Our laboratory customers draw ceramic tape by hand, and its thickness varies from batch to batch.
We want to sell a benchtop tape caster: one powered straight axis that spreads slip into thin tape under a doctor blade.

1. Volume is 50 a year. Works cost should stay below $2,400 each.
2. One pass gives tape at least 1,300 mm long and 125 mm wide after the edges are trimmed.
3. The blade gap can be set from 0.1 to 5 mm, separately at each side, and read to 0.01 mm.
4. The gap stays as set on a bench that is up to 2 mm out of flat over its length.
5. Speed is adjustable from 2 to 25 mm/s in both directions. A steady push of 100 N is available on the line of the blade.
6. The casting head carries up to 0.3 kg besides its own weight. One filling lasts a full pass at a 0.25 mm gap.
7. The machine stands within 2,250 by 600 mm of bench, mains cord aside. The tops are wood or chipboard and may be screwed into.
8. Complete mass is 20 kg at most.
9. It runs from a 120 V outlet and draws no more than 25 W.
10. It stops by itself at both ends. After any stop, jam or power cut it stays still until someone starts it again.
11. The operator can free the drive and return it to the start by hand, without power.
12. The blade assembly and the casting surface come away for washing without tools.
13. The slip is water-based and full of hard powder. It will drip, and the drive must live beside it.

## Design

**What moves, and what carries it**

The bench settles the first question. If the casting surface moved under a fixed blade, a 1.4 m plate travelling 1.3 m would need 2.7 m, and I have 2.25 m. So the plate stays still and the blade travels. I take 1,500 mm of travel, which leaves length to trim at both ends.

A gantry with a rail on each side would push squarely. With the rail's centre 275 mm from the blade's, two carriages 204 mm wide take 2 × (275 + 102) = 754 mm of depth, and I have 600. I use one rail behind the plate, with a 25.4 mm square aluminium arm reaching over it.

The price of that is yaw. At 100 N the blade's line lies 279 mm from the rack's, so the moment is 27.9 N m. Rollers 200 mm apart take it as 139 N each, or 251 N at a 180 N peak. The force that parts the teeth adds 18 N, or 33 N at the peak. The arm sees 100 × 207 = 20,700 N mm at its front screw, about 8 MPa, and bends 0.12 mm. That bend lies along the travel and doesn't alter the gap.

The cost aim rules out a ground guide 2 m long. The rail is a 6063 extrusion whose edges are the track: 112 mm wide, 18 mm high, with 90° vees. It weighs 4.2 kg. The same section in steel would weigh 12.2 kg and put the machine over 20 kg. Four acetal V rollers, each on two sealed 6800 bearings, grip it. The rear pair hang on bushings 0.75 mm eccentric, which take out the play. The carriage is one folded channel of 4.76 mm aluminium.

**A drive that lets go**

A leadscrew hung between its ends loses on sag: a 12 mm steel bar over 1.5 m drops 2.7 mm under its own weight. It would also need a split nut for hand return. A module 1 rack lies on the rail, supported along its whole length, with its teeth facing away from the slip.

A 20-tooth pinion moves 62.8 mm a turn, so 25 mm/s is 24 rpm. The bought 24 V worm gearmotor gives 1 N m at 72 rpm. Straight onto the rack it would run at 75 mm/s, and 2 mm/s would be only 96 rpm at the motor. A 3:1 spur pair raises that to about 290 rpm. The push needs 1.0 N m at the rack pinion; the train can give about 2.85 N m, or 285 N. The speed board limits it to 180 N. At that peak the 8 mm shaft carries 192 N × 22 mm / 50 mm³ = 84 MPa at the middle of its lower bearing, or 252 MPa if tripled for the pressed-on ring. Quenched and tempered 42CrMo4 bears about 500 MPa in rotating bending.

The worm can't be driven backwards, so hand return means parting the teeth. The whole gear train stands on an aluminium block that turns in the bored motor plate. I put its pivot on the rack's pitch line. Thrust then has no lever on it, and only the separating force does: 66 N × 18 mm = 1.2 N m at peak. Two springs, each 0.72 N/mm stretched 23 mm, give 16.5 N at 56 and 67 mm from the pivot. That is 2.0 N m, so the pinion stays in. A stop screw sets the backlash. A knob on the lid turns a brass cam through 200°, swings the block about 9°, and lifts the pinion's tips 0.8 mm clear of the rack's. The cam ends past its dead centre and stays there.

**Gap and pool**

If the arm held the blade, 2 mm of bench error would go straight into the tape. Instead the head rides on the glass on two side plates, and the arm only pushes it. Two headed screws sit in upright T-slots that run right through the arm, so the head follows the glass and lifts straight out. The head's weight and the 0.3 kg load go to the glass, not the arm.

The push has to come in low on a heavy head. Without ballast the head would weigh only 5 N and start to pitch on its nose near 5 × 72 / 14 = 26 N of drag if the arm's face bore at the height of the tow screws, or 5 × 72 / 33 = 11 N if it bore at its top edge; past that it would lean in the play of its tow screws and the gap would no longer be true. So the arm's face is milled back 0.5 mm except for its lowest 2 mm. These bear 8 to 10 mm above the glass, and no higher than 12 mm on a bench 2 mm out. Two stainless steel blocks, 34 × 40 × 70 mm, are screwed to the outsides of the side plates. They add 1.5 kg, with their centre 72 mm behind the nose like that of the bare head.

The blade is hardened 420 stainless steel, sliding in channels. Two bought micrometer heads, 88 mm apart, set its height. One spring lifts it against both spindles with about 11 N at thin gaps and 5.7 N at 6.5 mm; blade and rod weigh 1.2 N.

The pool lies between the blade and a bent stainless wall. With the wall's lip sloping forward, 14 mm of slip has a section of about 252 mm², and over 152.4 mm that is 38 ml. Sloping back, it would hold about 20 ml. I estimate wet tape at 0.15 mm for a 0.25 mm gap, so the full 1,500 mm takes 34 ml. The lip is set 0.1 mm above the glass, so it touches nothing but still holds the slip back.

The 6 mm float glass is 1,626 mm long, because travel plus the 95 mm head needs 1,595. It rests on ten rubber-topped levelling screws and against three acetal pins.

**Making fifty**

Nothing but the rail needs its own shaping die. Plates and sheet are laser-cut, and the carriage, cover, side panels and pool wall are folded. Round pieces are turned, and bars are sawn, then drilled or milled. The pinions are case hardened; the large wheel is bronze. The accurate work goes into the gear train, the plates that carry it and the blade head; the folded carriage needs only jig-drilled holes, two of them reamed for dowels.

**Wires, ends and putting it together**

Mains comes by a coiled cord through a gland in the lid to a terminal strip, fuse and switch. A board on the front wall makes 24 V, so the open limit switches carry only that. No two plugs on the board are alike. The right limit switch's lead is tied under the carriage, and both limit leads rise through one grommet.

Each limit switch trips 5 mm before a rubber buffer meets its stud. The limit switch of the chosen direction, the stop button or the reversing switch's middle place drops a relay, which brakes the motor until start is pressed.

The rack goes on the rail and the rail on the bench, then the stands and glass. The carriage slides on complete with arm and motor plate, and the stop studs then close the track at both ends. Block, lever plate, wheel, motor and cam follow from above, then side panels and the wired cover. For service the release knob and eight screws come off, and the cover then lifts 80 mm on its lead loops before anything is unplugged.

**Check against the brief**

- Tape: met. About 1,490 mm runs between the switches, 152 mm wide.
- Gap: met with both sides nearly alike, 0 to 6.5 mm, read to 0.002 mm. Each side has its own screw, but the two can differ by only about 1 mm before the blade and its lifting rod bind. With the lower side at 0.1 mm the limit is about 0.25 mm, as the blade's end, 34 mm outside the micrometer, then meets the glass. A wider difference is missed; it needs a slotted rod hole in the bridge, more end play for the blade and the micrometers moved out to its ends.
- Bench 2 mm out: met by the levellers and the floating head. Raised 2 mm, the levellers keep 8 mm of thread; of a bow left in the glass the skids would see 2 × (92 / 1,626)² = 0.006 mm.
- Speed: 25.1 mm/s by ratio at the motor's rated speed. That leaves almost no margin, so the top speed is to be tested, as is steadiness at 2 mm/s.
- Push: 100 N met at the arm, and at the blade while the arm keeps its height over the glass: at 20 N the head stays flat up to 20 × 72 / 12 = 120 N, which covers the 100 N and the rub of its skids. On a bench that is out it is missed at the blade. Where the arm climbs from the glass along the pass, it also rubs the heel upward, 92 mm from the nose; at a friction of 0.2 the head then pitches near 20 × 72 / (12 + 0.2 × 92) = 47 N. Rollers between arm and heel would take that rub away. Their size and place have to be worked out, and the model doesn't have them. If all 100 N reached the glass, the single end pin would see about 37 MPa and lean nearly 1 mm. I expect a few newtons in casting, but the lean stays open: the pin needs a metal core, still to be sized.
- Load of 0.3 kg: met. With it the glass carries 23 N between stands: 23 × 417 / 4 / 1,219 mm³ = 2 MPa, against 45 MPa for float glass. One filling: 38 ml against 34, to be tested with real slip. Wider gaps need topping up on the way, and a standing pool may lose about 1 ml a minute.
- Bench space: met, about 2,010 by 505 mm, cord aside.
- Mass: 19 kg estimated, with the head's ballast; to be weighed.
- Supply: 120 V met. The motor takes 24 V × 0.6 A = 14.4 W at its limit; the 25 W total is to be tested.
- Stops and restart: met for the ends, the stop button and power cuts, which all drop the relay. That the jam cut-out drops it too isn't shown; the board's circuit has to settle it, and the jam cut-out is to be tested.
- Hand return: met, 0.8 mm clear. Knob torque, about 0.4 N m, is to be tested.
- Washing: met. The head lifts out after 24 mm, and the glass, lifted just off its pads, comes out forward under the arm.
- Slip and powder: sealed bearings and rearward teeth serve it; wear is to be tested. The mains switch, fuse drawer and the lid's electrical controls have no splash rating yet; sealed ones have to be chosen.
- Cost: not costed. Parts and labour have to be priced at 50 a year against the $2,400 before release. The extruded track, acetal rollers, stock gearmotor and folded sheet serve it.

design.py (build123d, millimetres) builds the pieces and their assembly, and ends with product, the parts list, where each made piece names the folder of its shop programs. Its other words: bodies: what moves as one, the first standing still; joins: how the copies of a body hold; joints: a tree, each at 0 in the pose drawn; holds_by: the pair that keeps a setting, or hand, or load; stops: copies that meet at the end of a range; couples: gears, screws, belts and cables; followers: pushed along until they touch; springs: their two ends; cables: drawn only; order: each copy with the way it comes from, and how far; show: about six seconds of the product at work; stands: false if it is held, hung or bolted down; mounted: what a wall, door or bench holds; comes_out: pulls right out; yearly: how many are made in a year; spec: the ratings, loads, sizes and flows of such a product; drives: what moves each axis; tools: tool points with their payload. Part 1 of 3:

FILE: design.py
"""Benchtop tape caster: a rack-driven carriage pushes a doctor blade head along a glass plate."""
from math import acos, atan2, cos, degrees, hypot, pi, radians, sin, tan

from build123d import *


# ---- Gearing: module 1, 20 degrees
MODULE, PRESSURE_ANGLE, BACKLASH = 1, 20, 0.08
PINION_TEETH, WHEEL_TEETH = 20, 60
PINION_R, WHEEL_R = MODULE * PINION_TEETH / 2, MODULE * WHEEL_TEETH / 2
SHAFT_D, NOSE_D, HUB_FILLET = 8, 11.8, 0.7
KEY, KEY_L, KEY_SEAT, KEYWAY_W, KEYWAY_TO = 2, 12, 1.2, 2.04, 5  # DIN 6885 A 2 x 2, hub keyway D10
PINION_FACE, PINION_HUB_D, PINION_HUB_END, PINION_L, PINION_SCREW_Z = 10, 16, 20, 23, 15
WHEEL_NOSE, WHEEL_FACE, WHEEL_HUB_D, WHEEL_L, WHEEL_SCREW_Z = 6, 8, 20, 22, 18

# ---- Rail and rack
RAIL_X, RAIL_TOP, RAIL_DECK, RAIL_UNDER = -1125, 18, 17, 12
RAIL_L = 2000
RAIL_HALF, VEE_APEX, VEE_Z = 56, 57, 15  # 90 degree running edges
RAIL_LANDS = (4.85, 14, 47)  # rack groove, middle land, edge land
RAIL_LEGS, RAIL_LEG = (27, 41), 4
RAIL_SCREWS = [(-1010 + 280 * i, y) for i in range(7) for y in (-36, 36) if (i, y) != (1, -36)]  # to the bench; a stop stud takes one place
RACK, RACK_TEETH, RACK_TEETH_LEFT = 9.525, 586, 334
RACK_L, PITCH_Y = RACK_TEETH * pi * MODULE, RACK / 2 - MODULE
RACK_SCREWS = [(RACK_L / 2 + 150 * (i - 6), -1.1) for i in range(13)]
RACK_SCREW_HOLE = 4.8  # ISO 273 coarse for M4; the rail's groove places the rack
TRAVEL = (-750, 750)  # the whole head stays on the glass

# ---- Glass on its stands
GLASS_X, GLASS_Y, GLASS_Z, GLASS_W, GLASS_T = -885, -275, 36, 203.2, 6
GLASS_L = 1626
GLASS_TOP = GLASS_Z + GLASS_T
STANDS = [-829 + 417 * i for i in range(4)]
FOOT_W, FOOT_T, FOOT_Y, FOOT_SCREW_Y = 25.4, 4.8, (-77, 115), 28
POST_Y, POST_D, POST_L = 54, 11, 19.2
TIE_W, TIE_T, TIE_L, TIE_Z = 12.7, 3, 122, FOOT_T + POST_L
LEVELLER_D, LEVELLER_HEAD, LEVELLER_STUD = 15.5, 4, 17
PAD, PAD_POCKET = (10.5, 2), (10, 1)  # rubber grips the glass against the head's drag
LEVELLER_Z = GLASS_Z - PAD[1] + PAD_POCKET[1] - LEVELLER_HEAD
FENCE_D, FENCE_L, FENCE_TAP = 10, 36, 13
FENCE_Y = GLASS_W / 2 + FENCE_D / 2
END_STAND = GLASS_X + GLASS_L + FENCE_D / 2 - FENCE_Y  # lies lengthwise, so that its fence pin stops the glass in the casting direction

# ---- Carriage
CARRIAGE_X, CARRIAGE_W, CARRIAGE_TOP, SKIRT, SKIRT_CORNER = (-152, 132), 204, 50, 38, 4
CARRIAGE_T, CARRIAGE_R = 4.76, 6
CARRIAGE_UNDER = CARRIAGE_TOP - CARRIAGE_T
TAG, TAG_AT = (18, 4, 0.76), (-32, 36.5)
ROLLER_D, ROLLER_W, ROLLER_PITCH_R, ROLLER_ROOT, ROLLER_WEB = 30, 11.5, 12, 1.5, 1.5
ROLLER_BEARING, SHAFT_BEARING = (10, 12.9, 19, 5), (8, 11.5, 19, 6)  # 6800, 698: bore, inner ring, outside, width
ROLLER_SEAT_D, LIP_D, SHIM = 18.93, 16.5, (10.2, 12.7)
ROLLER_Y, ROLLER_Z = VEE_APEX + ROLLER_PITCH_R, VEE_Z - ROLLER_W / 2
ROLLERS = [(x, y) for y in (-ROLLER_Y, ROLLER_Y) for x in (-100, 100)]
ECCENTRIC = 0.75  # of the rear bushings
BUSHING_SCREWS = [(x + ECCENTRIC * (y > 0), y) for x, y in ROLLERS]
BUSHING_Z = ROLLER_Z + ROLLER_W
BUSHING_AF, BUSHING_L, BUSHING_NECK, JOURNAL = 15.875, CARRIAGE_UNDER - BUSHING_Z, (12.5, 1.5), (9.99, ROLLER_W - 0.3)

# ---- End stops, out of reach under the carriage's middle; a lug is measured from the stud that its buffer meets
STUD_D, STUD_H, STUD_AT = 15, 11, (-36, 38)
LUGS = [(sum(CARRIAGE_X) / 2 + s * STUD_AT[0], s * STUD_AT[1]) for s in (-1, 1)]
STUDS = [(x + end, y) for (x, y), end in zip(LUGS, TRAVEL)]
BUFFER_D, BUFFER_L, BUFFER_STUD, BUFFER_Z = 10, 10, 10, 4.5
LUG_L, LUG_W, LUG_SIDE, LUG_LEG, LUG_STEP, LUG_Z = 44.45, 28.575, -5, 12.7, 10, 19
LUG_H, LUG_FACE, LUG_SCREWS = CARRIAGE_UNDER - LUG_Z, -STUD_D / 2 - BUFFER_L, [(-18, 5), (4, 5)]
LUG_BACK = LUG_FACE - LUG_LEG
LIMIT, LIMIT_AT, LIMIT_HOLES = (19.8, 10.2, 6.4), (6.6, 18.5), (9.5, 2.2)  # DIN 41635 B case; hole pitch and offset
LIMIT_SCREWS = [(LIMIT_AT[0] + s * LIMIT_HOLES[0] / 2, LIMIT_AT[1] + LIMIT_HOLES[1]) for s in (-1, 1)]
LIMIT_Z, LIMIT_TAG = LUG_STEP - LIMIT[2] / 2, 3.3
TRIP_AT, TRIP_L, TRIP_ROLLER = (14.5, 12), 14.5, (4.8, 3.2)  # the roller lever trips 5 before the buffer touches
TRIP_ANGLE, TRIP_SWING = 24, 20

# ---- Drive box
BOX_L, BOX_W, BOX_H, SHEET, COVER_R, PANEL_R = 152, 170, 114, 1.21, 3, 1.2
LID = CARRIAGE_TOP + BOX_H
LID_IN, WALL, WALL_IN = LID - SHEET, BOX_W / 2, BOX_W / 2 - SHEET
PLATE_L, PLATE_T = 174, 6.35
FLOOR = CARRIAGE_TOP + PLATE_T
PLATE_SCREWS, PLATE_DOWELS = [(-81.5, 10), (81.5, 10)], [(-52, 66), (52, -58)]
DOWEL_HOLE, DOWEL_SLIDE = 4.03, 1  # the second dowel of a pair stands in a slot, with this room each way
FLANGE, FLANGE_Z, PANEL_H, PANEL_PLAY = 14.5, (6, 56), LID_IN - FLOOR, 0.4
PANEL_FOOT, PANEL_SCREW, CLINCH_HOLE = 66, (68, 52), 4.2
WALL_SCREW, WALL_HOLE, SILL_SCREW_X = (68.5, 86.5), 3.8, 53
HANDLE_D, HANDLE_SPAN, HANDLE_H, HANDLE_R, HANDLE_TAP = 7.938, 127, 36, 13, 11
STIFFENER = [(-6.5, 6), (1.5, 48), (1.5, 79), (10.5, 79)]  # half outline, from the handle's foot
STIFFENER_SADDLE, REAR_SADDLE = (5, 36), (-26, 100)  # they hold the mains lead
LID_SADDLES = [(-HANDLE_SPAN / 2 - STIFFENER_SADDLE[0], s * STIFFENER_SADDLE[1]) for s in (1, -1)]
RELEASE, TOGGLE, SPEED = (-44, -48), (0, -48), (44, -48)
LAMP, START, STOP, GLAND = (-5, -24), (13, -27), (50, -17), (52, 64)
KNOB_D, KNOB_H, KNOB_BORE, KNOB_SCREW_Z, KNOB_Z = 30, 14, 10, 5, LID + 1
EARTH, SADDLE, STRIP, STRIP_SCREW = (1, 152), (24, 151), (15, 118), 19
PLATE_EARTH = (42, 54)
BEZEL, BEZEL_TAB, BEZEL_T = (-74, -11, 110, 140), (-56, -39, 155), 1.5
ROCKER, ROCKER_CUT, FUSE, FUSE_CUT = (-23.5, 130), (19.2, 12.9), (-51, 127), (20.2, 9.2)
GUARD, GUARD_AT, GUARD_SCREW = (37, 9.525, 6.35), (-29.5, 114.5), 11
BOARD_SCREWS, STANDOFF = [(44, 138), (-6, 126), (-21, 70), (46, 63.5)], 10
BOARD_AT, BOARD, BOARD_NOTCH, BOARD_HOLE_D = (58, 57.5), (85, 87, 1.6), (69.5, 60), 4.3
BOARD_HOLES = [(BOARD_AT[0] - x, z - BOARD_AT[1]) for x, z in BOARD_SCREWS]
BOARD_Y = -WALL_IN + STANDOFF
VH, XH, PH = (3.96, 8.5, 16.5, 1.7), (2.5, 5.75, 9.8, 1), (2, 4.5, 8, 0.75)  # JST series: pitch, depth, height with the plug, hole
SERIES, SERIES_VOLTS, WAY_GRAMS = {VH: "VH", XH: "XH", PH: "PH"}, {VH: 250, XH: 250, PH: 100}, {VH: 1, XH: 1, PH: 0.15}
SOCKETS = {  # piece, series, ways, middle on the board; no two are alike, so that leads can't be swapped
    "J1": ("Mains socket", VH, 3, (76, 52)), "J2": ("Reverser socket", XH, 7, (50, 59)),
    "J3": ("Motor socket", VH, 2, (38, 78)), "J4": ("Stop socket", XH, 4, (9, 70)),
    "J5": ("Start socket", PH, 4, (22, 71)), "J6": ("Left limit socket", XH, 2, (56, 50)),
    "J7": ("Right limit socket", PH, 3, (44, 50)), "J8": ("Lamp socket", PH, 2, (26, 82)),
    "J9": ("Speed socket", XH, 3, (8, 16))}
LEAD_HOLE, LEAD_HOLE_D, LEAD_BORE = (1, -47.5), 15.9, 12.7  # the limit leads' plugs pass through
UNDER_SADDLES, SADDLE_EYE, MAINS_D = [(-82, 26), (-62, -44)], 8, 5
TOGGLE_TAGS, TOGGLE_DROP = (10, 8), 22

# ---- Gear train and release, measured from the block's pivot on the rack's pitch line
PIVOT, OUTPUT, GEAR_ANGLE = (-14, PITCH_Y), (18, PINION_R), 198
MOTOR = (OUTPUT[0] + (PINION_R + WHEEL_R) * cos(radians(GEAR_ANGLE)),
         OUTPUT[1] + (PINION_R + WHEEL_R) * sin(radians(GEAR_ANGLE)))
RACK_X = PIVOT[0] + OUTPUT[0] - RACK_TEETH_LEFT * pi * MODULE
BLOCK_D, BLOCK_Z, BLOCK_TOP, BLOCK_LIP, BLOCK_HOLE_D = 65.94, 40, 67, 2, 66  # it runs in the motor plate's H7 bore
BLOCK_FLANGE_D, BLOCK_FLANGE_T, BLOCK_END_PLAY = 72, 3, 0.15
BLOCK_SCREWS = [(24 * cos(radians(a)), 24 * sin(radians(a))) for a in (90, 210, 330)]
BLOCK_DOWELS, BLOCK_DOWEL_IN = [(26 * cos(radians(a)), 26 * sin(radians(a))) for a in (120, 300)], 7.5
COLLAR_D, COLLAR_BORE, COLLAR_H, COLLAR_RECESS = 88, 66.6, 6.5, (72.6, BLOCK_FLANGE_T + BLOCK_END_PLAY)  # it only holds the flange down
COLLAR_SCREWS = [(40 * cos(radians(a)), 40 * sin(radians(a))) for a in range(45, 360, 90)]
PINION_Z, SHAFT_BODY_D, GEAR_SEAT_D, BEARING_SEAT_D = BLOCK_Z + BLOCK_LIP - PINION_L, 10.5, 7.98, 8.005  # bearing seats k5
SHAFT_BODY = (PINION_L + SHAFT_BEARING[3], BLOCK_TOP - SHAFT_BEARING[3] - PINION_Z)
SLEEVE_D, SLEEVE_L = 18.7, SHAFT_BODY[1] - SHAFT_BODY[0]
SHAFT_L = BLOCK_TOP + WHEEL_L - PINION_Z
SHAFT_KEYS = (9, SHAFT_L - 9)
STEEL_T, LEVER_EDGE, STOP_EDGE, STOP_Y = 4.76, -23.6, -6, 58
LEVER_TOP = BLOCK_TOP + STEEL_T
LEVER = [(LEVER_EDGE, -59), (-12, -59), (-2, -36), (28, -22), (42, 12), (74, 12), (74, 28), (34, 30), (16, 44),
         (16, 52), (STOP_EDGE, 52), (STOP_EDGE, 66), (-20, 66), (-46, 38), (-34, -22), (LEVER_EDGE, -28)]
SPACERS, SPACER_D, SPACER_L, SPACER_TAP = [(-14, -35), (-36, 33), (8, 45)], 9, 22, 10
SPIGOT, SPIGOT_HOLE_D = (5.96, 3.5), 6  # in reamed holes of lever plate and deck, they fix the gears' centre distance
DECK_Z = LEVER_TOP + SPACER_L
DECK_TOP = DECK_Z + STEEL_T
DECK = [(-44, -26), (-20, -42), (-6, -42), (4, -26), (4, 26), (15, 38), (15, 52), (-2, 52), (-44, 39)]
MOTOR_FOOT, MOTOR_PILOT, MOTOR_D, MOTOR_END, WORM = 44, 16, 48, 101, (17, 25)
MOTOR_SCREWS = [(x, y) for x in (-16, 16) for y in (-16, 16)]
MOTOR_SHAFT_L, HUB_GAP = 25, 1.25  # the pinion is set on a feeler between hub and deck, clear of the motor's pilot
MOTOR_PINION_Z = DECK_Z - HUB_GAP - PINION_HUB_END
STOP_BLOCK, STOP_BLOCK_X, STOP_BLOCK_SCREW, STOP_Z = (9.525, 25.4, 20), 24, 8, BLOCK_TOP + STEEL_T / 2
MESH_SPRING = dict(wire=0.9, outer=8, active_coils=26, free_length=37, fitted_length=60, ends="hooks")
SPRING_X, SPRING_Y, SPRING_Z, HOOK = (56, 67), 20, 78, 2.45
ANCHOR_Y = SPRING_Y + 2 * HOOK - MESH_SPRING["fitted_length"]
ANCHOR_AF, ANCHOR_NECK, ANCHOR_HEAD, ANCHOR_STUD, POST_STUD = 7.938, (4, 4.5), (5.5, 1, 1.5), 5.8, 9
CAM_D, CAM_L, CAM_THROW, CAM_TURN, CAM_PIN_R, CAM_PIN_IN, CAM_SCREW_Z = 20, 23, 4.5, 200, 10.5, 7, 19.2  # greased; in mesh, 0.9 clear of the lever
CAM_SLOT, CAM_ROD, CAM_JOURNAL, CAM_FLAT, CAM_FLAT_L = 5.3, 7.938, 5.96, 2.4, 7
CAM_SHAFT_Z = (CARRIAGE_TOP + 0.6, FLOOR + CAM_L, LID_IN - 1.3, KNOB_Z + KNOB_BORE - 1)
LOBE = (RELEASE[0] - PIVOT[0] - CAM_THROW * cos(radians(CAM_TURN)), RELEASE[1] - PIVOT[1] - CAM_THROW * sin(radians(CAM_TURN)))
SWING = 0.3 + degrees(atan2(LOBE[1], LOBE[0]) + acos((LEVER_EDGE - CAM_D / 2) / hypot(*LOBE)))

# ---- Arm and blade head; the head is measured from the arm's face, the blade's middle and the glass
ARM, ARM_FACE, ARM_Y, ARM_SCREW_Y = 25.4, -126.5, (-364, 100), 68
PUSH_BAND, PUSH_RELIEF = 2, 0.5  # only the lowest band of the arm's face pushes the head, so that it doesn't pitch
ARM_X = ARM_FACE - ARM / 2
CAST_W, CHEEK_T, CHEEK_L, CHEEK_KNEE, CHEEK_NOSE, SKID_LEAD = 152.4, 9.525, 95, 29, 14, (3, 1)
HEAD_H, HEAD_HALF = CARRIAGE_TOP + ARM - GLASS_TOP, CAST_W / 2 + CHEEK_T
BRIDGE_W, BRIDGE_T, BRIDGE_SCREWS, SCREW_INSET = 25.4, 9.525, (4.7, 12.7, 20.7), 3.8
BRIDGE_Z, SCREW_Y = HEAD_H - BRIDGE_T, HEAD_HALF - SCREW_INSET
BLADE_X, BLADE_T, BLADE_LAND, CHANNEL, CHANNEL_W = 8.5, 6.35, 2.5, 2, 6.5
GAP, GAP_MAX = 0.25, 6.5  # the micrometers read the gap over their whole travel
MICROMETER_Y, STEM_D, MICROMETER_PITCH, THIMBLE_Z = 44, 9.5, 0.5, 26
STEM_L, SPINDLE_OUT = 9, 9  # at a reading of zero
BLADE_L, BLADE_H = CAST_W + 2 * CHANNEL - 0.4, HEAD_H - STEM_L - SPINDLE_OUT
LIFT_SPRING = dict(wire=0.7, outer=7, active_coils=10, free_length=30, fitted_length=17, ends="closed")
ROD_D, ROD_HEAD, ROD_STUD = 5, (11, 7), 6
ROD_L = HEAD_H + LIFT_SPRING["fitted_length"] - GAP - BLADE_H
GATE_T, GATE_R, GATE_LIP, GATE_ANGLE, GATE_SCREW_Y = 1.52, 2, 14, 45, 24  # the wall closes the pool ahead of the blade
GATE_CLEAR, GATE_SLIDE = 0.1, 0.5  # the lip is set this far above the glass, in slots with this room each way
GATE_DROP = HEAD_H - GATE_CLEAR - (GATE_R + GATE_T) * sin(radians(GATE_ANGLE)) - GATE_LIP * cos(radians(GATE_ANGLE))
GATE_L = CAST_W - 0.6
MOUTH_W, MOUTH_L = 10, 36  # the pool is filled through this notch in the bridge's edge
SLOT_W, SLOT_LIP, SLOT_ROOM = 6.3, 3, (10, 4)  # upright T-slots through the arm
TOW_D, TOW_L, TOW_HEAD, TOW_STUD, TOW_Z, DRIVER_SLOT = 6, SLOT_LIP + 0.3, (9, 3), 8, 14, 1.2
BALLAST, BALLAST_AT, BALLAST_SCREWS, BALLAST_RECESS = (34, 40, 70), (20, 3), [(14, 10), (26, 10)], (8, 6)  # a block on each side plate; its middle and its foot
LIFT_OUT = HEAD_H - TOW_Z + TOW_HEAD[0] / 2  # the head follows the glass up and down in the slots, and lifts out for washing

# ---- Cord
CORD_D, PLUG_L, OUTLET = 7, 39, (318, 215, 345)
COUPLING, COUPLING_AT = [(13, -116, -100), (17, -100, -80), (22, -80, -59), (19, -59, -27)], (40, 209)  # diameter, from x, to x
LEAD_LOOP = [(38, 86, 227), (14, 108, 210), (-20, 124, 180), (-64, 130, 153), (-134, 118, 134), (-185, 95, 145), (-197, 70, 174), (-167, 48, 200)]
COIL_TAIL, COIL_R, COIL_PITCH = [(8, 40, 206), (42, 46, 201)], 11.5, 7.6
COIL = [(72, 88, 190), (100, 88, 196), (137, 88, 195), (198, 92, 190), (247, 100, 188), (276, 110, 205), (289, 120, 240), (299, 132, 290)]

PITCHES = {2: 0.4, 3: 0.5, 4: 0.7, 5: 0.8, 6: 1}  # ISO coarse threads
CLEARANCE = {2: 2.4, 3: 3.4, 4: 4.5, 5: 5.5, 6: 6.6}
UP, DOWN, RIGHT, LEFT, BACK, FRONT = (0, 0, 1), (0, 0, -1), (1, 0, 0), (-1, 0, 0), (0, 1, 0), (0, -1, 0)
ON_BASE = (Align.CENTER, Align.CENTER, Align.MIN)
CUT = Mode.SUBTRACT


# ======== Hole tables
def drilled(d, at, along, depth, **more):
    return dict(d=d, at=at, along=along, depth=depth, **more)


def clear(m, at, along, depth):
    return drilled(CLEARANCE[m], at, along, depth)


def sunk(m, at, along, depth):
    """For an ISO 10642 head."""
    return drilled(CLEARANCE[m], at, along, depth, countersink=2.24 * m)


def wood_sunk(d, at, depth):
    """For a countersunk wood screw into the bench."""
    return drilled(CLEARANCE[d], at, DOWN, depth, countersink=2 * d)


def tapped(m, at, along, depth, blind=False):
    return drilled(m, at, along, depth, tap=m, blind=blind)


def reamed(d, at, along, depth, blind=False):
    return drilled(d, at, along, depth, ream=d, blind=blind)


def slot_centres(dowels):
    """The two centres of the second dowel's slot, which points at the first dowel."""
    first, second = map(Vector, dowels)
    return [tuple(second + (second - first).normalized() * s * DOWEL_SLIDE)[:2] for s in (-1, 1)]


def pivoted(x, y, z):
    """A point of the gear train in the product's frame."""
    return (PIVOT[0] + x, PIVOT[1] + y, z)


def on_lug(k, x, y, z):
    """A point of the left (0) or right (1) stop lug in the product's frame."""
    way = 2 * k - 1
    return (LUGS[k][0] + way * x, LUGS[k][1] + way * y, LUG_Z + z)


RAIL_HOLES = ([wood_sunk(6, (x - RAIL_X, y, RAIL_DECK), RAIL_DECK - RAIL_UNDER) for x, y in RAIL_SCREWS]
              + [drilled(RACK_SCREW_HOLE, (RACK_X + x - RAIL_X, y, RAIL_DECK), DOWN, RAIL_DECK - RAIL_UNDER) for x, y in RACK_SCREWS]
              + [tapped(5, (x - RAIL_X, y, RAIL_DECK), DOWN, RAIL_DECK - RAIL_UNDER) for x, y in STUDS])
RACK_HOLES = [tapped(4, (x, y, 0), UP, RACK) for x, y in RACK_SCREWS]
STUD_HOLES = [sunk(5, (0, 0, STUD_H), DOWN, STUD_H)]
FOOT_HOLES = ([sunk(5, (0, y, 0), UP, FOOT_T) for y in (-POST_Y, POST_Y, FENCE_Y)]
              + [wood_sunk(4, (0, s * FOOT_SCREW_Y, FOOT_T), FOOT_T) for s in (-1, 1)])
TIE_HOLES = [clear(5, (0, s * POST_Y, TIE_T), DOWN, TIE_T) for s in (-1, 1)]
LUG_SCREW_HEADS = [on_lug(k, x, y, LUG_H + CARRIAGE_T) for k in (0, 1) for x, y in LUG_SCREWS]
PANEL_SCREWS = [(i * PANEL_SCREW[0], j * PANEL_SCREW[1]) for i in (-1, 1) for j in (-1, 1)]
CARRIAGE_HOLES = ([sunk(5, (x, y, 0), DOWN, CARRIAGE_T) for x, y in BUSHING_SCREWS]
                  + [sunk(4, (x, y, 0), DOWN, CARRIAGE_T) for x, y, _ in LUG_SCREW_HEADS]
                  + [tapped(4, (x, y, 0), DOWN, CARRIAGE_T) for x, y in PLATE_SCREWS + PANEL_SCREWS]
                  + [reamed(3.97, (x, y, 0), DOWN, CARRIAGE_T) for x, y in PLATE_DOWELS]
                  + [sunk(3, (x, y, 0), DOWN, CARRIAGE_T) for x, y in UNDER_SADDLES])
LUG_HOLES = ([tapped(4, (x, y, LUG_H), DOWN, 9, blind=True) for x, y in LUG_SCREWS]
             + [tapped(2, (x, y, LUG_STEP), UP, 5, blind=True) for x, y in LIMIT_SCREWS]
             + [tapped(4, (LUG_BACK, 0, BUFFER_Z), RIGHT, LUG_LEG)])
PLATE_HOLES = ([tapped(3, pivoted(x, y, PLATE_T), DOWN, PLATE_T) for x, y in COLLAR_SCREWS]
               + [tapped(4, pivoted(x, ANCHOR_Y, PLATE_T), DOWN, PLATE_T) for x in SPRING_X]
               + [tapped(4, pivoted(STOP_BLOCK_X, STOP_Y + s * STOP_BLOCK_SCREW, PLATE_T), DOWN, PLATE_T) for s in (-1, 1)]
               + [clear(4, (x, y, PLATE_T), DOWN, PLATE_T) for x, y in PLATE_SCREWS + PANEL_SCREWS]
               + [reamed(DOWEL_HOLE, (*PLATE_DOWELS[0], PLATE_T), DOWN, PLATE_T)]
               + [reamed(6, (*RELEASE, PLATE_T), DOWN, PLATE_T), tapped(4, (*PLATE_EARTH, PLATE_T), DOWN, PLATE_T)]
               + [tapped(3, (i * SILL_SCREW_X, j * WALL_IN, PLATE_T / 2), (0, -j, 0), 8, blind=True) for i in (-1, 1) for j in (-1, 1)])
BLOCK_HOLES = ([tapped(4, (x, y, BLOCK_TOP - BLOCK_Z), DOWN, 9, blind=True) for x, y in BLOCK_SCREWS]
               + [reamed(3.97, (x, y, BLOCK_TOP - BLOCK_Z), DOWN, BLOCK_DOWEL_IN + 0.5, blind=True) for x, y in BLOCK_DOWELS])
COLLAR_HOLES = [clear(3, (x, y, COLLAR_H), DOWN, COLLAR_H) for x, y in COLLAR_SCREWS]
SPIGOT_HOLES = [reamed(SPIGOT_HOLE_D, (x, y, STEEL_T), DOWN, STEEL_T) for x, y in SPACERS]
LEVER_HOLES = ([sunk(4, (x, y, STEEL_T), DOWN, STEEL_T) for x, y in BLOCK_SCREWS]
               + [tapped(4, (x, SPRING_Y, STEEL_T), DOWN, STEEL_T) for x in SPRING_X])
LEVER_FITS = [reamed(DOWEL_HOLE, (*BLOCK_DOWELS[0], STEEL_T), DOWN, STEEL_T), *SPIGOT_HOLES]
DECK_HOLES = [reamed(MOTOR_PILOT + 0.03, (*MOTOR, STEEL_T), DOWN, STEEL_T), *SPIGOT_HOLES]
PINION_HOLES = [tapped(4, (0, PINION_HUB_D / 2, PINION_SCREW_Z), FRONT, PINION_HUB_D / 2 - 3)]
WHEEL_HOLES = [tapped(4, (0, -WHEEL_HUB_D / 2, WHEEL_SCREW_Z), BACK, WHEEL_HUB_D / 2 - 3)]
STOP_BLOCK_HOLES = ([clear(4, (0, s * STOP_BLOCK_SCREW, STOP_BLOCK[2]), DOWN, STOP_BLOCK[2]) for s in (-1, 1)]
                    + [tapped(4, (STOP_BLOCK[0] / 2, 0, STOP_Z - FLOOR), LEFT, STOP_BLOCK[0])])
CAM_HOLES = [reamed(6, (0, 0, 0), UP, CAM_L), reamed(4.97, (-CAM_PIN_R, 0, 0), UP, CAM_PIN_IN + 0.5, blind=True),
             tapped(4, (-CAM_THROW - CAM_D / 2, 0, CAM_SCREW_Z), RIGHT, CAM_THROW + CAM_D / 2 - 2)]
KNOB_HOLES = [tapped(4, (-KNOB_D / 2, 0, KNOB_SCREW_Z), RIGHT, KNOB_D / 2 - 2)]
HANDLE_HOLES = [tapped(5, (s * HANDLE_SPAN / 2, 0, 0), UP, HANDLE_TAP, blind=True) for s in (-1, 1)]
STIFFENER_HOLES = ([clear(5, (0, 0, PLATE_T), DOWN, PLATE_T)]
                   + [sunk(3, (STIFFENER_SADDLE[0], s * STIFFENER_SADDLE[1], PLATE_T), DOWN, PLATE_T) for s in (-1, 1)])
GUARD_HOLES = [tapped(3, (s * GUARD_SCREW, 0, 0), FRONT, 6.2, blind=True) for s in (-1, 1)]
ARM_HOLES = [tapped(6, (0, s * ARM_SCREW_Y, 0), UP, 14, blind=True) for s in (-1, 1)]
BRIDGE_HOLES = ([tapped(4, (BRIDGE_W, s * MICROMETER_Y, BRIDGE_T / 2), LEFT, BRIDGE_W - BLADE_X - 4) for s in (-1, 1)]
                + [tapped(4, (BRIDGE_W, s * GATE_SCREW_Y, BRIDGE_T / 2), LEFT, 8, blind=True) for s in (-1, 1)]
                + [clear(3, (x, s * SCREW_Y, BRIDGE_T), DOWN, BRIDGE_T) for s in (-1, 1) for x in BRIDGE_SCREWS]
                + [clear(ROD_D, (BLADE_X, 0, BRIDGE_T), DOWN, BRIDGE_T)]
                + [reamed(STEM_D + 0.02, (BLADE_X, s * MICROMETER_Y, BRIDGE_T), DOWN, BRIDGE_T) for s in (-1, 1)])
BLADE_HOLES = [tapped(3, (0, 0, BLADE_H), DOWN, ROD_STUD + 1, blind=True)]
BALLAST_HOLES = ([clear(4, (x - BALLAST_AT[0], BALLAST[1], z - BALLAST_AT[1]), FRONT, BALLAST[1]) for x, z in BALLAST_SCREWS]
                 + [drilled(BALLAST_RECESS[0], (x - BALLAST_AT[0], BALLAST[1], z - BALLAST_AT[1]), FRONT, BALLAST_RECESS[1]) for x, z in BALLAST_SCREWS])


def bushing_holes(offset):
    return [tapped(5, (offset, 0, BUSHING_L), DOWN, 9, blind=True)]


def cheek_holes(side):
    y = side * (CHEEK_T - SCREW_INSET)
    return ([tapped(3, (x, y, BRIDGE_Z), DOWN, 5.4, blind=True) for x in BRIDGE_SCREWS]
            + [tapped(4, (0, y, TOW_Z), RIGHT, TOW_STUD + 1.5, blind=True)]
            + [tapped(4, (x, side * CHEEK_T, z), (0, -side, 0), 7, blind=True) for x, z in BALLAST_SCREWS])


# ======== Features that many pieces share; each works in the open BuildPart
def at(point, out=UP):
    """A place whose z axis points out."""
    return Location(Plane(origin=point, x_dir=BACK if out[0] else RIGHT, z_dir=out))


def disc(d, z0, z1, centre=(0, 0), mode=Mode.ADD):
    with Locations((*centre, z0)):
        Cylinder(d / 2, z1 - z0, align=ON_BASE, mode=mode)


def peg(d, length, start, along, mode=Mode.ADD):
    with Locations(at(start, along)):
        Cylinder(d / 2, length, align=ON_BASE, mode=mode)


def slab(length, width, z0, z1, centre=(0, 0), mode=Mode.ADD):
    with Locations((*centre, z0)):
        Box(length, width, z1 - z0, align=ON_BASE, mode=mode)


def outline(points, plane=Plane.XY, corner=0):
    with BuildSketch(plane) as sketch:
        with BuildLine():
            Polyline(*points, close=True)
        make_face()
        if corner:
            fillet(sketch.vertices(), corner)
    return sketch.sketch


def hexagon(across, z0, z1, mode=Mode.ADD):
    with BuildSketch(Plane.XY.offset(z0), mode=Mode.PRIVATE) as sketch:
        RegularPolygon(across / 2, 6, major_radius=False)
    extrude(sketch.sketch, z1 - z0, mode=mode)


def spin(points, mode=Mode.ADD):
    """Revolves a half section of (radius, z) points about Z."""
    revolve(outline(points, Plane.XZ), Axis.Z, mode=mode)


def drill(holes):
    for hole in holes:
        with Locations(at(hole["at"], hole["along"])):
            Cylinder(hole["d"] / 2, hole["depth"], align=ON_BASE, mode=CUT)
            if "countersink" in hole:
                Cone(hole["countersink"] / 2, 1, hole["countersink"] / 2 - 1, align=ON_BASE, mode=CUT)


def dowel_slot(dowels, thickness):
    with BuildSketch(mode=Mode.PRIVATE) as sketch:
        SlotCenterPoint(dowels[1], slot_centres(dowels)[1], DOWEL_HOLE)
    extrude(sketch.sketch, thickness, dir=UP, mode=CUT)


def gear_outline(teeth, z):
    """Involute spur teeth, the first one on +X."""
    pitch_r = MODULE * teeth / 2
    base, tip, root = pitch_r * cos(radians(PRESSURE_ANGLE)), pitch_r + MODULE, pitch_r - 1.25 * MODULE
    start = max(base, root)

    def point(r, tooth, side):
        roll = [tan(a) - a for a in (radians(PRESSURE_ANGLE), acos(min(1, base / r)))]
        angle = 2 * pi * tooth / teeth + side * ((pi * MODULE / 2 - BACKLASH) / (2 * pitch_r) + roll[0] - roll[1])
        return r * cos(angle), r * sin(angle)

    with BuildSketch(Plane.XY.offset(z)) as sketch:
        with BuildLine():
            for k in range(teeth):
                for side in (-1, 1):
                    ThreePointArc(*[point(r, k, side) for r in (start, pitch_r, tip)])
                    if start > root:
                        Line(point(root, k, side), point(start, k, side))
                Line(point(tip, k, -1), point(tip, k, 1))
                Line(point(root, k, 1), point(root, k + 1, -1))
        make_face()
    return sketch.sketch


# ======== Rail, glass and stands
def rail_section():
    groove, middle, edge = RAIL_LANDS
    heel, tip = VEE_APEX - (RAIL_TOP - VEE_Z), VEE_APEX - RAIL_HALF
    half = [p for y in RAIL_LEGS for p in ((y, RAIL_UNDER), (y, 0), (y + RAIL_LEG, 0), (y + RAIL_LEG, RAIL_UNDER))]
    half += [(heel, RAIL_UNDER), (RAIL_HALF, VEE_Z - tip), (RAIL_HALF, VEE_Z + tip), (heel, RAIL_TOP), (edge + 1, RAIL_TOP),
             (edge, RAIL_DECK), (middle + 1, RAIL_DECK), (middle, RAIL_TOP), (groove, RAIL_TOP), (groove, RAIL_DECK)]
    return half + [(-y, z) for y, z in reversed(half)]


def make_rail():
    with BuildPart() as part:
        extrude(outline(rail_section(), Plane.YZ), RAIL_L, dir=RIGHT)
        drill(RAIL_HOLES)
    return part.part


def make_rack():
    """The teeth face the rear, away from the glass"""
    slope, half_gap = tan(radians(PRESSURE_ANGLE)), pi * MODULE / 4
    flank = [(half_gap + h * slope, PITCH_Y + h) for h in (-1.25 * MODULE, MODULE)]
    tooth = flank + [(pi * MODULE - x, y) for x, y in reversed(flank)]
    teeth, root = [(k * pi * MODULE + x, y) for k in range(RACK_TEETH) for x, y in tooth], flank[0][1]
    with BuildPart() as part:
        extrude(Face(Wire.make_polygon([(0, -RACK / 2), (0, root), *teeth, (RACK_L, root), (RACK_L, -RACK / 2)])), RACK, dir=UP)
        drill(RACK_HOLES)
    return part.part


def make_stop_stud():
    """Its side is the limit switch's cam, and then stops the buffer."""
    with BuildPart() as part:
        disc(STUD_D, 0, STUD_H)
        chamfer(part.edges().filter_by(GeomType.CIRCLE), 0.4)
        drill(STUD_HOLES)
    return part.part


def make_stand_foot():
    with BuildPart() as part:
        slab(FOOT_W, FOOT_Y[1] - FOOT_Y[0], 0, FOOT_T, (0, sum(FOOT_Y) / 2))
        drill(FOOT_HOLES)
    return part.part


def make_stand_post():
    with BuildPart() as part:
        disc(POST_D, 0, POST_L)
        chamfer(part.edges().filter_by(GeomType.CIRCLE), 0.4)
        disc(5, 0, POST_L, mode=CUT)  # M5
    return part.part


def make_stand_tie():
    with BuildPart() as part:
        slab(TIE_W, TIE_L, 0, TIE_T)
        drill(TIE_HOLES)
    return part.part


def stud_section(m, length):
    """A threaded end below z = 0, from its chamfered tip to the relief at the shoulder."""
    p = PITCHES[m]
    root = m / 2 - 0.7 * p
    return [(root, -length), (m / 2, -length + 0.7 * p), (m / 2, -1.5), (root, -1.5), (root, 0)]


def head_section(d, z0, z1):
    """A head with broken edges; its knurl is drawn smooth"""
    return [(d / 2 - 0.5, z0), (d / 2, z0 + 0.5), (d / 2, z1 - 0.5), (d / 2 - 0.5, z1), (0, z1)]


def make_leveller():
    with BuildPart() as part:
        spin([(0, -LEVELLER_STUD), *stud_section(5, LEVELLER_STUD), *head_section(LEVELLER_D, 0, LEVELLER_HEAD)])
        disc(PAD_POCKET[0], LEVELLER_HEAD - PAD_POCKET[1], LEVELLER_HEAD, mode=CUT)
    return part.part


def make_glass_pad():
    with BuildPart() as part:
        disc(PAD[0], 0, PAD[1])
    return part.part


def make_fence_pin():
    with BuildPart() as part:
        disc(FENCE_D, 0, FENCE_L)
        chamfer(part.edges().filter_by(GeomType.CIRCLE), 0.4)
        disc(5, 0, FENCE_TAP, mode=CUT)  # M5
    return part.part


def make_glass():
    with BuildPart() as part:
        slab(GLASS_L, GLASS_W, 0, GLASS_T, (GLASS_L / 2, 0))
        chamfer(part.edges(), 0.4)
    return part.part


# ======== Carriage
def make_carriage():
    x0, x1 = CARRIAGE_X
    with BuildPart() as part:
        with BuildSketch(Plane.YZ.offset(x0)):
            with Locations((0, -SKIRT)):
                RectangleRounded(CARRIAGE_W, 2 * SKIRT, CARRIAGE_R + CARRIAGE_T)
                RectangleRounded(CARRIAGE_W - 2 * CARRIAGE_T, 2 * (SKIRT - CARRIAGE_T), CARRIAGE_R, mode=CUT)
                Rectangle(CARRIAGE_W, SKIRT, align=(Align.CENTER, Align.MAX), mode=CUT)
        extrude(amount=x1 - x0)
        fillet(part.edges().filter_by(Axis.Y).group_by(Axis.Z)[0], SKIRT_CORNER)
        for d, centre in CARRIAGE_CUTS:
            disc(d, -CARRIAGE_T, 0, centre, CUT)
        drill(CARRIAGE_HOLES)
    return part.part


CARRIAGE_CUTS = [(BLOCK_HOLE_D + 1, PIVOT), (LEAD_HOLE_D + 2, LEAD_HOLE), *[(CLEARANCE[6], (ARM_X, s * ARM_SCREW_Y)) for s in (-1, 1)]]


def make_index_tag():
    with BuildPart() as part:
        with BuildSketch():
            RectangleRounded(*TAG[:2], 1)
        extrude(amount=TAG[2])
    return part.part


def make_roller():
    """Its web lies between the two outer rings, which keep it on both ways."""
    middle, rim, root = ROLLER_W / 2, ROLLER_D / 2, ROLLER_ROOT / 2
    flare = rim - ROLLER_PITCH_R
    with BuildPart() as part:
        disc(ROLLER_D, 0, ROLLER_W)
        disc(ROLLER_SEAT_D, 0, middle - ROLLER_WEB / 2, mode=CUT)
        disc(ROLLER_SEAT_D, middle + ROLLER_WEB / 2, ROLLER_W, mode=CUT)
        chamfer(part.edges().group_by(Axis.Z)[-1] + part.edges().group_by(Axis.Z)[0], 0.4)
        disc(LIP_D, 0, ROLLER_W, mode=CUT)
        spin([(rim, middle - flare), (rim, middle + flare), (ROLLER_PITCH_R + root, middle + root), (ROLLER_PITCH_R + root, middle - root)], CUT)
    return part.part


def make_roller_shim():
    return ring(*SHIM, ROLLER_WEB)


def bushing(offset):
    with BuildPart() as part:
        disc(JOURNAL[0], -JOURNAL[1], 0)
        chamfer(part.edges().sort_by(Axis.Z)[0], 0.4)
        disc(BUSHING_NECK[0], 0, BUSHING_NECK[1])
        hexagon(BUSHING_AF, BUSHING_NECK[1], BUSHING_L)
        disc(6, -JOURNAL[1], 12.5 - JOURNAL[1], mode=CUT)  # M6
        drill(bushing_holes(offset))
    return part.part


def make_plain_bushing():
    return bushing(0)


def make_eccentric_bushing():
    return bushing(ECCENTRIC)


def make_stop_lug():
    """Its leg carries the buffer; the limit switch hangs under the step, beside the stud's path."""
    with BuildPart() as part:
        section = [(LUG_BACK, 0), (LUG_FACE, 0), (LUG_FACE, LUG_STEP), (LUG_BACK + LUG_L, LUG_STEP), (LUG_BACK + LUG_L, LUG_H), (LUG_BACK, LUG_H)]
        extrude(outline(section, Plane.XZ.offset(-LUG_SIDE)), LUG_W, dir=BACK)
        drill(LUG_HOLES)
    return part.part


def make_arm():
    with BuildPart() as part:
        slab(ARM, ARM_Y[1] - ARM_Y[0], 0, ARM, (0, sum(ARM_Y) / 2))
        slab(PUSH_RELIEF, 2 * (HEAD_HALF + 4), PUSH_BAND, ARM, ((ARM - PUSH_RELIEF) / 2, GLASS_Y), CUT)
        for y in (GLASS_Y - SCREW_Y, GLASS_Y + SCREW_Y):
            slab(SLOT_LIP, SLOT_W, 0, ARM, ((ARM - SLOT_LIP) / 2, y), CUT)
            slab(SLOT_ROOM[1], SLOT_ROOM[0], 0, ARM, ((ARM - SLOT_ROOM[1]) / 2 - SLOT_LIP, y), CUT)
        drill(ARM_HOLES)
    return part.part


# ======== Drive
def motor_plate_blank(bore=BLOCK_HOLE_D):
    with BuildSketch() as sketch:
        RectangleRounded(PLATE_L, 2 * WALL_IN, 2)
        with Locations(PIVOT):
            Circle(bore / 2, mode=CUT)
        with Locations(LEAD_HOLE):
            Circle(LEAD_HOLE_D / 2, mode=CUT)
        with BuildLine(mode=Mode.PRIVATE) as track:  # the cam's stop pin runs here
            CenterArc(RELEASE, CAM_PIN_R, 180 + 0.7, CAM_TURN - 1.4)
        SlotArc(track.edge(), CAM_SLOT, mode=CUT)
    return sketch.sketch


def make_motor_plate():
    with BuildPart() as part:
        extrude(motor_plate_blank(), PLATE_T, dir=UP)
        chamfer(part.edges().group_by(Axis.Z)[-1].filter_by(GeomType.CIRCLE).sort_by(SortBy.RADIUS)[-1], 0.4)  # lead-in of the block
        drill(PLATE_HOLES)
        dowel_slot(PLATE_DOWELS, PLATE_T)
    return part.part


def make_eccentric_block():
    height, seat = BLOCK_TOP - BLOCK_Z, FLOOR - BLOCK_Z
    with BuildPart() as part:
        disc(BLOCK_D, 0, height)
        disc(SHAFT_BEARING[2], BLOCK_LIP, height, OUTPUT, CUT)
        chamfer(part.edges().group_by(Axis.Z)[-1] + part.edges().group_by(Axis.Z)[0], 0.4)
        disc(LIP_D, 0, BLOCK_LIP, OUTPUT, CUT)
        with BuildSketch(Plane.XY.offset(seat)):
            Circle(BLOCK_FLANGE_D / 2)
            Circle(BLOCK_D / 2 - 1, mode=CUT)
        extrude(amount=BLOCK_FLANGE_T)
        drill(BLOCK_HOLES)
    return part.part


def make_collar():
    with BuildPart() as part:
        disc(COLLAR_D, 0, COLLAR_H)
        disc(COLLAR_RECESS[0], 0, COLLAR_RECESS[1], mode=CUT)
        chamfer(part.edges().group_by(Axis.Z)[0], 0.4)
        disc(COLLAR_BORE, 0, COLLAR_H, mode=CUT)
        drill(COLLAR_HOLES)
    return part.part


def lever_plate_blank():
    with BuildSketch() as sketch:
        add(outline(LEVER, corner=3))
        with Locations(OUTPUT):
            Circle(LIP_D / 2, mode=CUT)  # its rim keeps the upper bearing in
    return sketch.sketch


def make_lever_plate():
    with BuildPart() as part:
        extrude(lever_plate_blank(), STEEL_T, dir=UP)
        drill(LEVER_HOLES + LEVER_FITS)
        dowel_slot(BLOCK_DOWELS, STEEL_T)
    return part.part


def motor_deck_blank():
    with BuildSketch() as sketch:
        add(outline(DECK, corner=5))
        with Locations(MOTOR), Locations(*MOTOR_SCREWS):
            Circle(CLEARANCE[4] / 2, mode=CUT)
    return sketch.sketch


def make_motor_deck():
    with BuildPart() as part:
        extrude(motor_deck_blank(), STEEL_T, dir=UP)
        drill(DECK_HOLES)
    return part.part


def make_deck_spacer():
    d, length = SPIGOT
    with BuildPart() as part:
        disc(d, -length, SPACER_L + length)
        chamfer(part.edges().filter_by(GeomType.CIRCLE), 0.3)
        disc(SPACER_D, 0, SPACER_L)
        peg(4, SPACER_TAP, (0, 0, -length), UP, CUT)  # M4 at each end
        peg(4, SPACER_TAP, (0, 0, SPACER_L + length), DOWN, CUT)
    return part.part


def make_bearing_spacer():
    with BuildPart() as part:
        disc(SLEEVE_D, 0, SLEEVE_L)
        disc(LIP_D, 0, SLEEVE_L, mode=CUT)
    return part.part


def make_output_shaft():
    with BuildPart() as part:
        disc(GEAR_SEAT_D, 0, SHAFT_L)
        chamfer(part.edges().filter_by(GeomType.CIRCLE), 0.4)
        disc(BEARING_SEAT_D, PINION_L, SHAFT_L - WHEEL_L)
        disc(SHAFT_BODY_D, *SHAFT_BODY)
        with BuildSketch(Plane.YZ.offset(SHAFT_D / 2 - KEY_SEAT)):
            with Locations(*[(0, z) for z in SHAFT_KEYS]):
                SlotOverall(KEY_L, KEY, rotation=90)
        extrude(amount=KEY, mode=CUT)
    return part.part


def keyed_bore(length):
    r = SHAFT_D / 2
    spin([(0, 0), (r + 0.3, 0), (r, 0.3), (r, length - 0.3), (r + 0.3, length), (0, length)], CUT)
    slab(KEYWAY_TO, KEYWAY_W, 0, length, (KEYWAY_TO / 2, 0), CUT)


def make_pinion():
    with BuildPart() as part:
        extrude(gear_outline(PINION_TEETH, 0), PINION_FACE, dir=UP)
        disc(PINION_HUB_D, PINION_FACE, PINION_HUB_END)
        disc(NOSE_D, PINION_HUB_END, PINION_L)
        rounds = part.edges().filter_by(lambda edge: edge.is_closed).group_by(Axis.Z)
        fillet([level.sort_by(SortBy.RADIUS)[0] for level in rounds[:2]], HUB_FILLET)
        keyed_bore(PINION_L)
        drill(PINION_HOLES)
    return part.part


def make_spur_wheel():
    with BuildPart() as part:
        extrude(gear_outline(WHEEL_TEETH, WHEEL_NOSE), WHEEL_FACE, dir=UP)
        disc(NOSE_D, 0, WHEEL_NOSE)
        disc(WHEEL_HUB_D, WHEEL_NOSE + WHEEL_FACE, WHEEL_L)
        keyed_bore(WHEEL_L)
        drill(WHEEL_HOLES)
    return part.part


def make_stop_block():
    with BuildPart() as part:
        Box(*STOP_BLOCK, align=ON_BASE)
        drill(STOP_BLOCK_HOLES)
    return part.part


def spring_post(height, stud):
    """The spring's hook lies round the neck at this height."""
    (neck, below), (head, above, thick) = ANCHOR_NECK, ANCHOR_HEAD
    with BuildPart() as part:
        spin([(0, -stud), *stud_section(4, stud), (0, 0)])
        hexagon(ANCHOR_AF, 0, height - below)
        disc(neck, height - below, height + above)
        disc(head, height + above, height + above + thick)
    return part.part


def make_spring_anchor():
    return spring_post(SPRING_Z - FLOOR, ANCHOR_STUD)


def make_spring_post():
    return spring_post(SPRING_Z - LEVER_TOP, POST_STUD)


def coil_spring(wire, outer, fitted_length, ends, **_):
    mean_r, loop = (outer - wire) / 2, 5.5 if ends == "hooks" else 0
    with BuildPart() as part:
        disc(outer, loop, fitted_length - loop)
        disc(outer - 2 * wire, 0, fitted_length, mode=CUT)
        if loop:
            with Locations(*[at((0, 0, z), BACK) for z in (mean_r, fitted_length - mean_r)]):
                Torus(mean_r, wire / 2)
            slab(2 * outer, 2 * outer, 0, fitted_length, mode=Mode.INTERSECT)
    return part.part


def make_mesh_spring():
    return coil_spring(**MESH_SPRING)


def make_release_cam():
    with BuildPart() as part:
        disc(CAM_D, 0, CAM_L, (-CAM_THROW, 0))
        chamfer(part.edges().filter_by(GeomType.CIRCLE), 0.4)
        drill(CAM_HOLES)
    return part.part


def make_cam_shaft():
    _, low, high, length = (z - CAM_SHAFT_Z[0] for z in CAM_SHAFT_Z)
    with BuildPart() as part:
        disc(CAM_JOURNAL, 0, length)
        chamfer(part.edges().filter_by(GeomType.CIRCLE), 0.4)
        disc(CAM_ROD, low, high)
        for z in CAM_FLATS:
            slab(2, CAM_JOURNAL, z - CAM_FLAT_L / 2, z + CAM_FLAT_L / 2, (-CAM_FLAT - 1, 0), CUT)
    return part.part


CAM_FLATS = [z - CAM_SHAFT_Z[0] for z in (FLOOR + CAM_SCREW_Z, KNOB_Z + KNOB_SCREW_Z)]


def make_release_knob():
    with BuildPart() as part:
        disc(KNOB_D, 0, KNOB_H)
        chamfer(part.edges().filter_by(GeomType.CIRCLE), 1)
        disc(6, 0, KNOB_BORE, mode=CUT)
        drill(KNOB_HOLES)
    return part.part


# ======== Housing
LID_CUTS = [(8, RELEASE), (12.2, TOGGLE), (9.7, SPEED), (8.2, LAMP), (12.2, START), (12.2, STOP), (16.2, GLAND),
            *[(CLEARANCE[5], (s * HANDLE_SPAN / 2, 0)) for s in (-1, 1)]]
WALL_SCREWS = [(s * x, z) for x, z in (WALL_SCREW, (SILL_SCREW_X, CARRIAGE_TOP + PLATE_T / 2)) for s in (-1, 1)]
GUARD_SCREWS = [(GUARD_AT[0] + s * GUARD_SCREW, GUARD_AT[1]) for s in (-1, 1)]
STRIP_SCREWS = [(STRIP[0] + s * STRIP_SCREW, STRIP[1]) for s in (-1, 1)]
WALL_CUTS = [(WALL_HOLE, p) for p in WALL_SCREWS]

FRONT_CUTS = WALL_CUTS + [(CLEARANCE[3], p) for p in GUARD_SCREWS + [SADDLE]] + [(CLEARANCE[4], p) for p in BOARD_SCREWS + [EARTH]]
REAR_CUTS = WALL_CUTS + [(CLEARANCE[3], p) for p in STRIP_SCREWS + [REAR_SADDLE]]
WINDOWS = [(ROCKER_CUT, ROCKER), (FUSE_CUT, FUSE)]


def make_cover():
    """Front, lid and back in one sheet; z = 0 at its lower edges."""
    with BuildPart() as part:
        with BuildSketch(Plane.YZ):
            RectangleRounded(BOX_W, 2 * BOX_H, COVER_R + SHEET)
            RectangleRounded(2 * WALL_IN, 2 * (BOX_H - SHEET), COVER_R, mode=CUT)
            Rectangle(BOX_W, BOX_H, align=(Align.CENTER, Align.MAX), mode=CUT)
        extrude(amount=BOX_L / 2, both=True)
        for d, centre in LID_CUTS:
            disc(d, BOX_H - SHEET, BOX_H, centre, CUT)
        for cuts, out in ((FRONT_CUTS, FRONT), (REAR_CUTS, BACK)):
            for d, (x, z) in cuts:
                peg(d, WALL, (x, 0, z - CARRIAGE_TOP), out, CUT)
        with BuildSketch(Plane.XZ):
            for size, (x, z) in WINDOWS:
                with Locations((x, z - CARRIAGE_TOP)):
                    Rectangle(*size)
        extrude(amount=WALL, mode=CUT)
    return part.part


def angle_section(plane):
    """A flange and its bend: the wall lies along local y, the flange runs toward local -x."""
    outer = PANEL_R + SHEET
    with BuildSketch(plane) as sketch:
        with Locations((-outer, -outer)):
            Circle(outer)
            Circle(PANEL_R, mode=CUT)
            Rectangle(outer, outer, align=Align.MIN, mode=Mode.INTERSECT)
        with Locations((-outer, 0)):
            Rectangle(FLANGE - outer, SHEET, align=Align.MAX)
    return sketch.sketch


def side_panel_wall(plane=Plane.XY):
    """The flat wall, notched for its three bends and their reliefs."""
    outer, tall, middle = PANEL_R + SHEET, FLANGE_Z[1] - FLANGE_Z[0], sum(FLANGE_Z) / 2
    with BuildSketch(plane) as sketch:
        Rectangle(2 * (WALL_IN - PANEL_PLAY), PANEL_H - PANEL_PLAY, align=(Align.CENTER, Align.MIN))
        fillet(sketch.vertices().group_by(Axis.Y)[-1], COVER_R)
        with Locations((-WALL_IN, middle), (WALL_IN, middle)):
            Rectangle(2 * outer, tall, mode=CUT)
            with GridLocations(0, tall + SHEET, 1, 2):
                Rectangle(2 * outer + SHEET, SHEET, mode=CUT)
        Rectangle(2 * PANEL_FOOT, 2 * outer, mode=CUT)
        with GridLocations(2 * PANEL_FOOT + SHEET, 0, 2, 1):
            Rectangle(SHEET, 2 * outer + SHEET, mode=CUT)
    return sketch.sketch


def make_side_panel():
    """Outer face at x = 0, flanges toward -x."""
    with BuildPart() as part:
        extrude(angle_section(Plane((0, WALL_IN, FLANGE_Z[0]))), FLANGE_Z[1] - FLANGE_Z[0], dir=UP)
        peg(CLINCH_HOLE, WALL, (WALL_SCREW[0] - BOX_L / 2, 0, WALL_SCREW[1] - FLOOR), BACK, CUT)  # M3 clinch nut
        mirror(about=Plane.XZ)
        extrude(side_panel_wall(Plane.YZ), SHEET, dir=LEFT)
        extrude(angle_section(Plane((0, 0, 0), x_dir=RIGHT, z_dir=BACK)), PANEL_FOOT, both=True)
        for s in (-1, 1):
            disc(CLEARANCE[4], 0, SHEET, (PANEL_SCREW[0] - BOX_L / 2, s * PANEL_SCREW[1]), CUT)
    return part.part


def make_handle():
    half = HANDLE_SPAN / 2
    with BuildPart() as part:
        with BuildLine(Plane.XZ):
            FilletPolyline((-half, 0), (-half, HANDLE_H), (half, HANDLE_H), (half, 0), radius=HANDLE_R)
        with BuildSketch(Plane((-half, 0, 0))):
            Circle(HANDLE_D / 2)
        sweep()
        drill(HANDLE_HOLES)
    return part.part


def make_lid_stiffener():
    """Carries the handle's load out to the front and back walls."""
    with BuildPart() as part:
        extrude(outline(STIFFENER + [(x, -y) for x, y in reversed(STIFFENER)], corner=2), PLATE_T, dir=UP)
        drill(STIFFENER_HOLES)
    return part.part


def make_switch_plate():
    """Lies in the plane of the front wall, about the rocker's middle."""
    x0, x1, z0, z1 = BEZEL
    left, right, top = BEZEL_TAB
    corners = [(x0, z0), (x1, z0), (x1, z1), (right, z1), (right, top), (left, top), (left, z1), (x0, z1)]
    with BuildPart() as part:
        extrude(outline([(x - ROCKER[0], z - ROCKER[1]) for x, z in corners], corner=1.5), BEZEL_T, dir=UP)
        for size, (x, z) in WINDOWS:
            slab(*size, 0, BEZEL_T, (x - ROCKER[0], z - ROCKER[1]), CUT)
        for x, z in GUARD_SCREWS:
            disc(CLEARANCE[3], 0, BEZEL_T, (x - ROCKER[0], z - ROCKER[1]), CUT)
    return part.part


def make_switch_guard():
    with BuildPart() as part:
        Box(*GUARD, align=(Align.CENTER, Align.MAX, Align.CENTER))
        drill(GUARD_HOLES)
    return part.part


BOARD_OUTLINE = [(0, 0), (BOARD[0], 0), (BOARD[0], BOARD_NOTCH[1]), BOARD_NOTCH, (BOARD_NOTCH[0], BOARD[1]), (0, BOARD[1])]


def make_speed_board():
    with BuildPart() as part:
        extrude(outline(BOARD_OUTLINE, corner=2), BOARD[2], dir=UP)
        for centre in BOARD_HOLES:
            disc(BOARD_HOLE_D, 0, BOARD[2], centre, CUT)
        for _, (pitch, *_, hole), ways, middle in SOCKETS.values():
            with Locations(middle), GridLocations(pitch, 0, ways, 1):
                Hole(hole / 2)
    return part.part


# ======== Blade head
CHEEK = [(0, 0), (CHEEK_L - SKID_LEAD[0], 0), (CHEEK_L, SKID_LEAD[1]), (CHEEK_L, CHEEK_NOSE), (CHEEK_KNEE, HEAD_H), (0, HEAD_H)]


def make_rear_side_plate():
    """Inner face at y = 0, skid at z = 0."""
    with BuildPart() as part:
        extrude(outline(CHEEK, Plane.XZ), CHEEK_T, dir=BACK)
        slab(2 * BRIDGE_W, 2 * CHEEK_T, BRIDGE_Z, HEAD_H, mode=CUT)  # seat of the bridge
        slab(CHANNEL_W, 2 * CHANNEL, 0, HEAD_H, (BLADE_X, 0), CUT)  # channel of the blade
        drill(cheek_holes(1))
    return part.part


def make_front_side_plate():
    with BuildPart() as part:
        mirror(make_rear_side_plate(), about=Plane.XZ)
    return part.part


def make_bridge():
    with BuildPart() as part:
        slab(BRIDGE_W, 2 * HEAD_HALF, 0, BRIDGE_T, (BRIDGE_W / 2, 0))
        slab(MOUTH_W, MOUTH_L, 0, BRIDGE_T, (BRIDGE_W - MOUTH_W / 2, 0), CUT)  # filling mouth
        drill(BRIDGE_HOLES)
    return part.part


def make_blade():
    """A flat land leads; the bevel behind it lets the tape go."""
    half, bevel = BLADE_T / 2, BLADE_T - BLADE_LAND
    with BuildPart() as part:
        section = outline([(half - BLADE_LAND, 0), (half, 0), (half, BLADE_H), (-half, BLADE_H), (-half, bevel)], Plane.XZ)
        extrude(section, BLADE_L / 2, both=True)
        drill(BLADE_HOLES)
    return part.part


def wall_slots(plane):
    with BuildSketch(plane, mode=Mode.PRIVATE) as sketch:
        with Locations(*[(s * GATE_SCREW_Y, -BRIDGE_T / 2) for s in (-1, 1)]):
            SlotCenterToCenter(2 * GATE_SLIDE, CLEARANCE[4], rotation=90)
    return sketch.sketch


def make_reservoir_wall():
    """Hangs from z = 0 with its back at x = 0; the lip slopes away from the blade, down to the glass."""
    def bent(r, angle, run=0):
        a = radians(angle)
        return (GATE_T + GATE_R - r * cos(a) + run * sin(a), -GATE_DROP - r * sin(a) - run * cos(a))

    inner, outer = GATE_R, GATE_R + GATE_T
    with BuildPart() as part:
        with BuildSketch(Plane.XZ):
            with BuildLine():
                Polyline(bent(outer, 0), (0, 0), (GATE_T, 0), bent(inner, 0))
                for r in (inner, outer):
                    ThreePointArc(bent(r, 0), bent(r, GATE_ANGLE / 2), bent(r, GATE_ANGLE))
                Polyline(bent(inner, GATE_ANGLE), bent(inner, GATE_ANGLE, GATE_LIP), bent(outer, GATE_ANGLE, GATE_LIP), bent(outer, GATE_ANGLE))
            make_face()
        extrude(amount=GATE_L / 2, both=True)
        extrude(wall_slots(Plane.YZ), GATE_T, dir=RIGHT, mode=CUT)
    return part.part


def thumb_screw(m, stud, d, length, head):
    with BuildPart() as part:
        spin([(0, -stud), *stud_section(m, stud), (d / 2, 0), (d / 2, length), *head_section(head[0], length, length + head[1])])
    return part.part


def make_lift_rod():
    return thumb_screw(3, ROD_STUD, ROD_D, ROD_L, ROD_HEAD)


def make_lift_spring():
    return coil_spring(**LIFT_SPRING)


def make_tow_screw():
    """Stays in the side plate; its head drops into the arm's T-slot."""
    with BuildPart() as part:
        add(thumb_screw(4, TOW_STUD, TOW_D, TOW_L, TOW_HEAD))
        slab(TOW_HEAD[0], DRIVER_SLOT, TOW_L + TOW_HEAD[1] - DRIVER_SLOT, TOW_L + TOW_HEAD[1], mode=CUT)
    return part.part


def make_ballast():
    """Its inner face lies at y = 0, against the side plate."""
    with BuildPart() as part:
        slab(BALLAST[0], BALLAST[1], 0, BALLAST[2], (0, BALLAST[1] / 2))
        chamfer(part.edges(), 1)
        drill(BALLAST_HOLES)
    return part.part


# ======== Standard parts
def cap_screw(m, length):
    head, key = {2: (3.8, 1.5), 3: (5.5, 2.5), 4: (7, 3), 6: (10, 5)}[m]  # ISO 4762
    with BuildPart() as part:
        disc(m, -length, 0)
        disc(head, 0, m)
        hexagon(key, 0.45 * m, m, CUT)
    return part.part
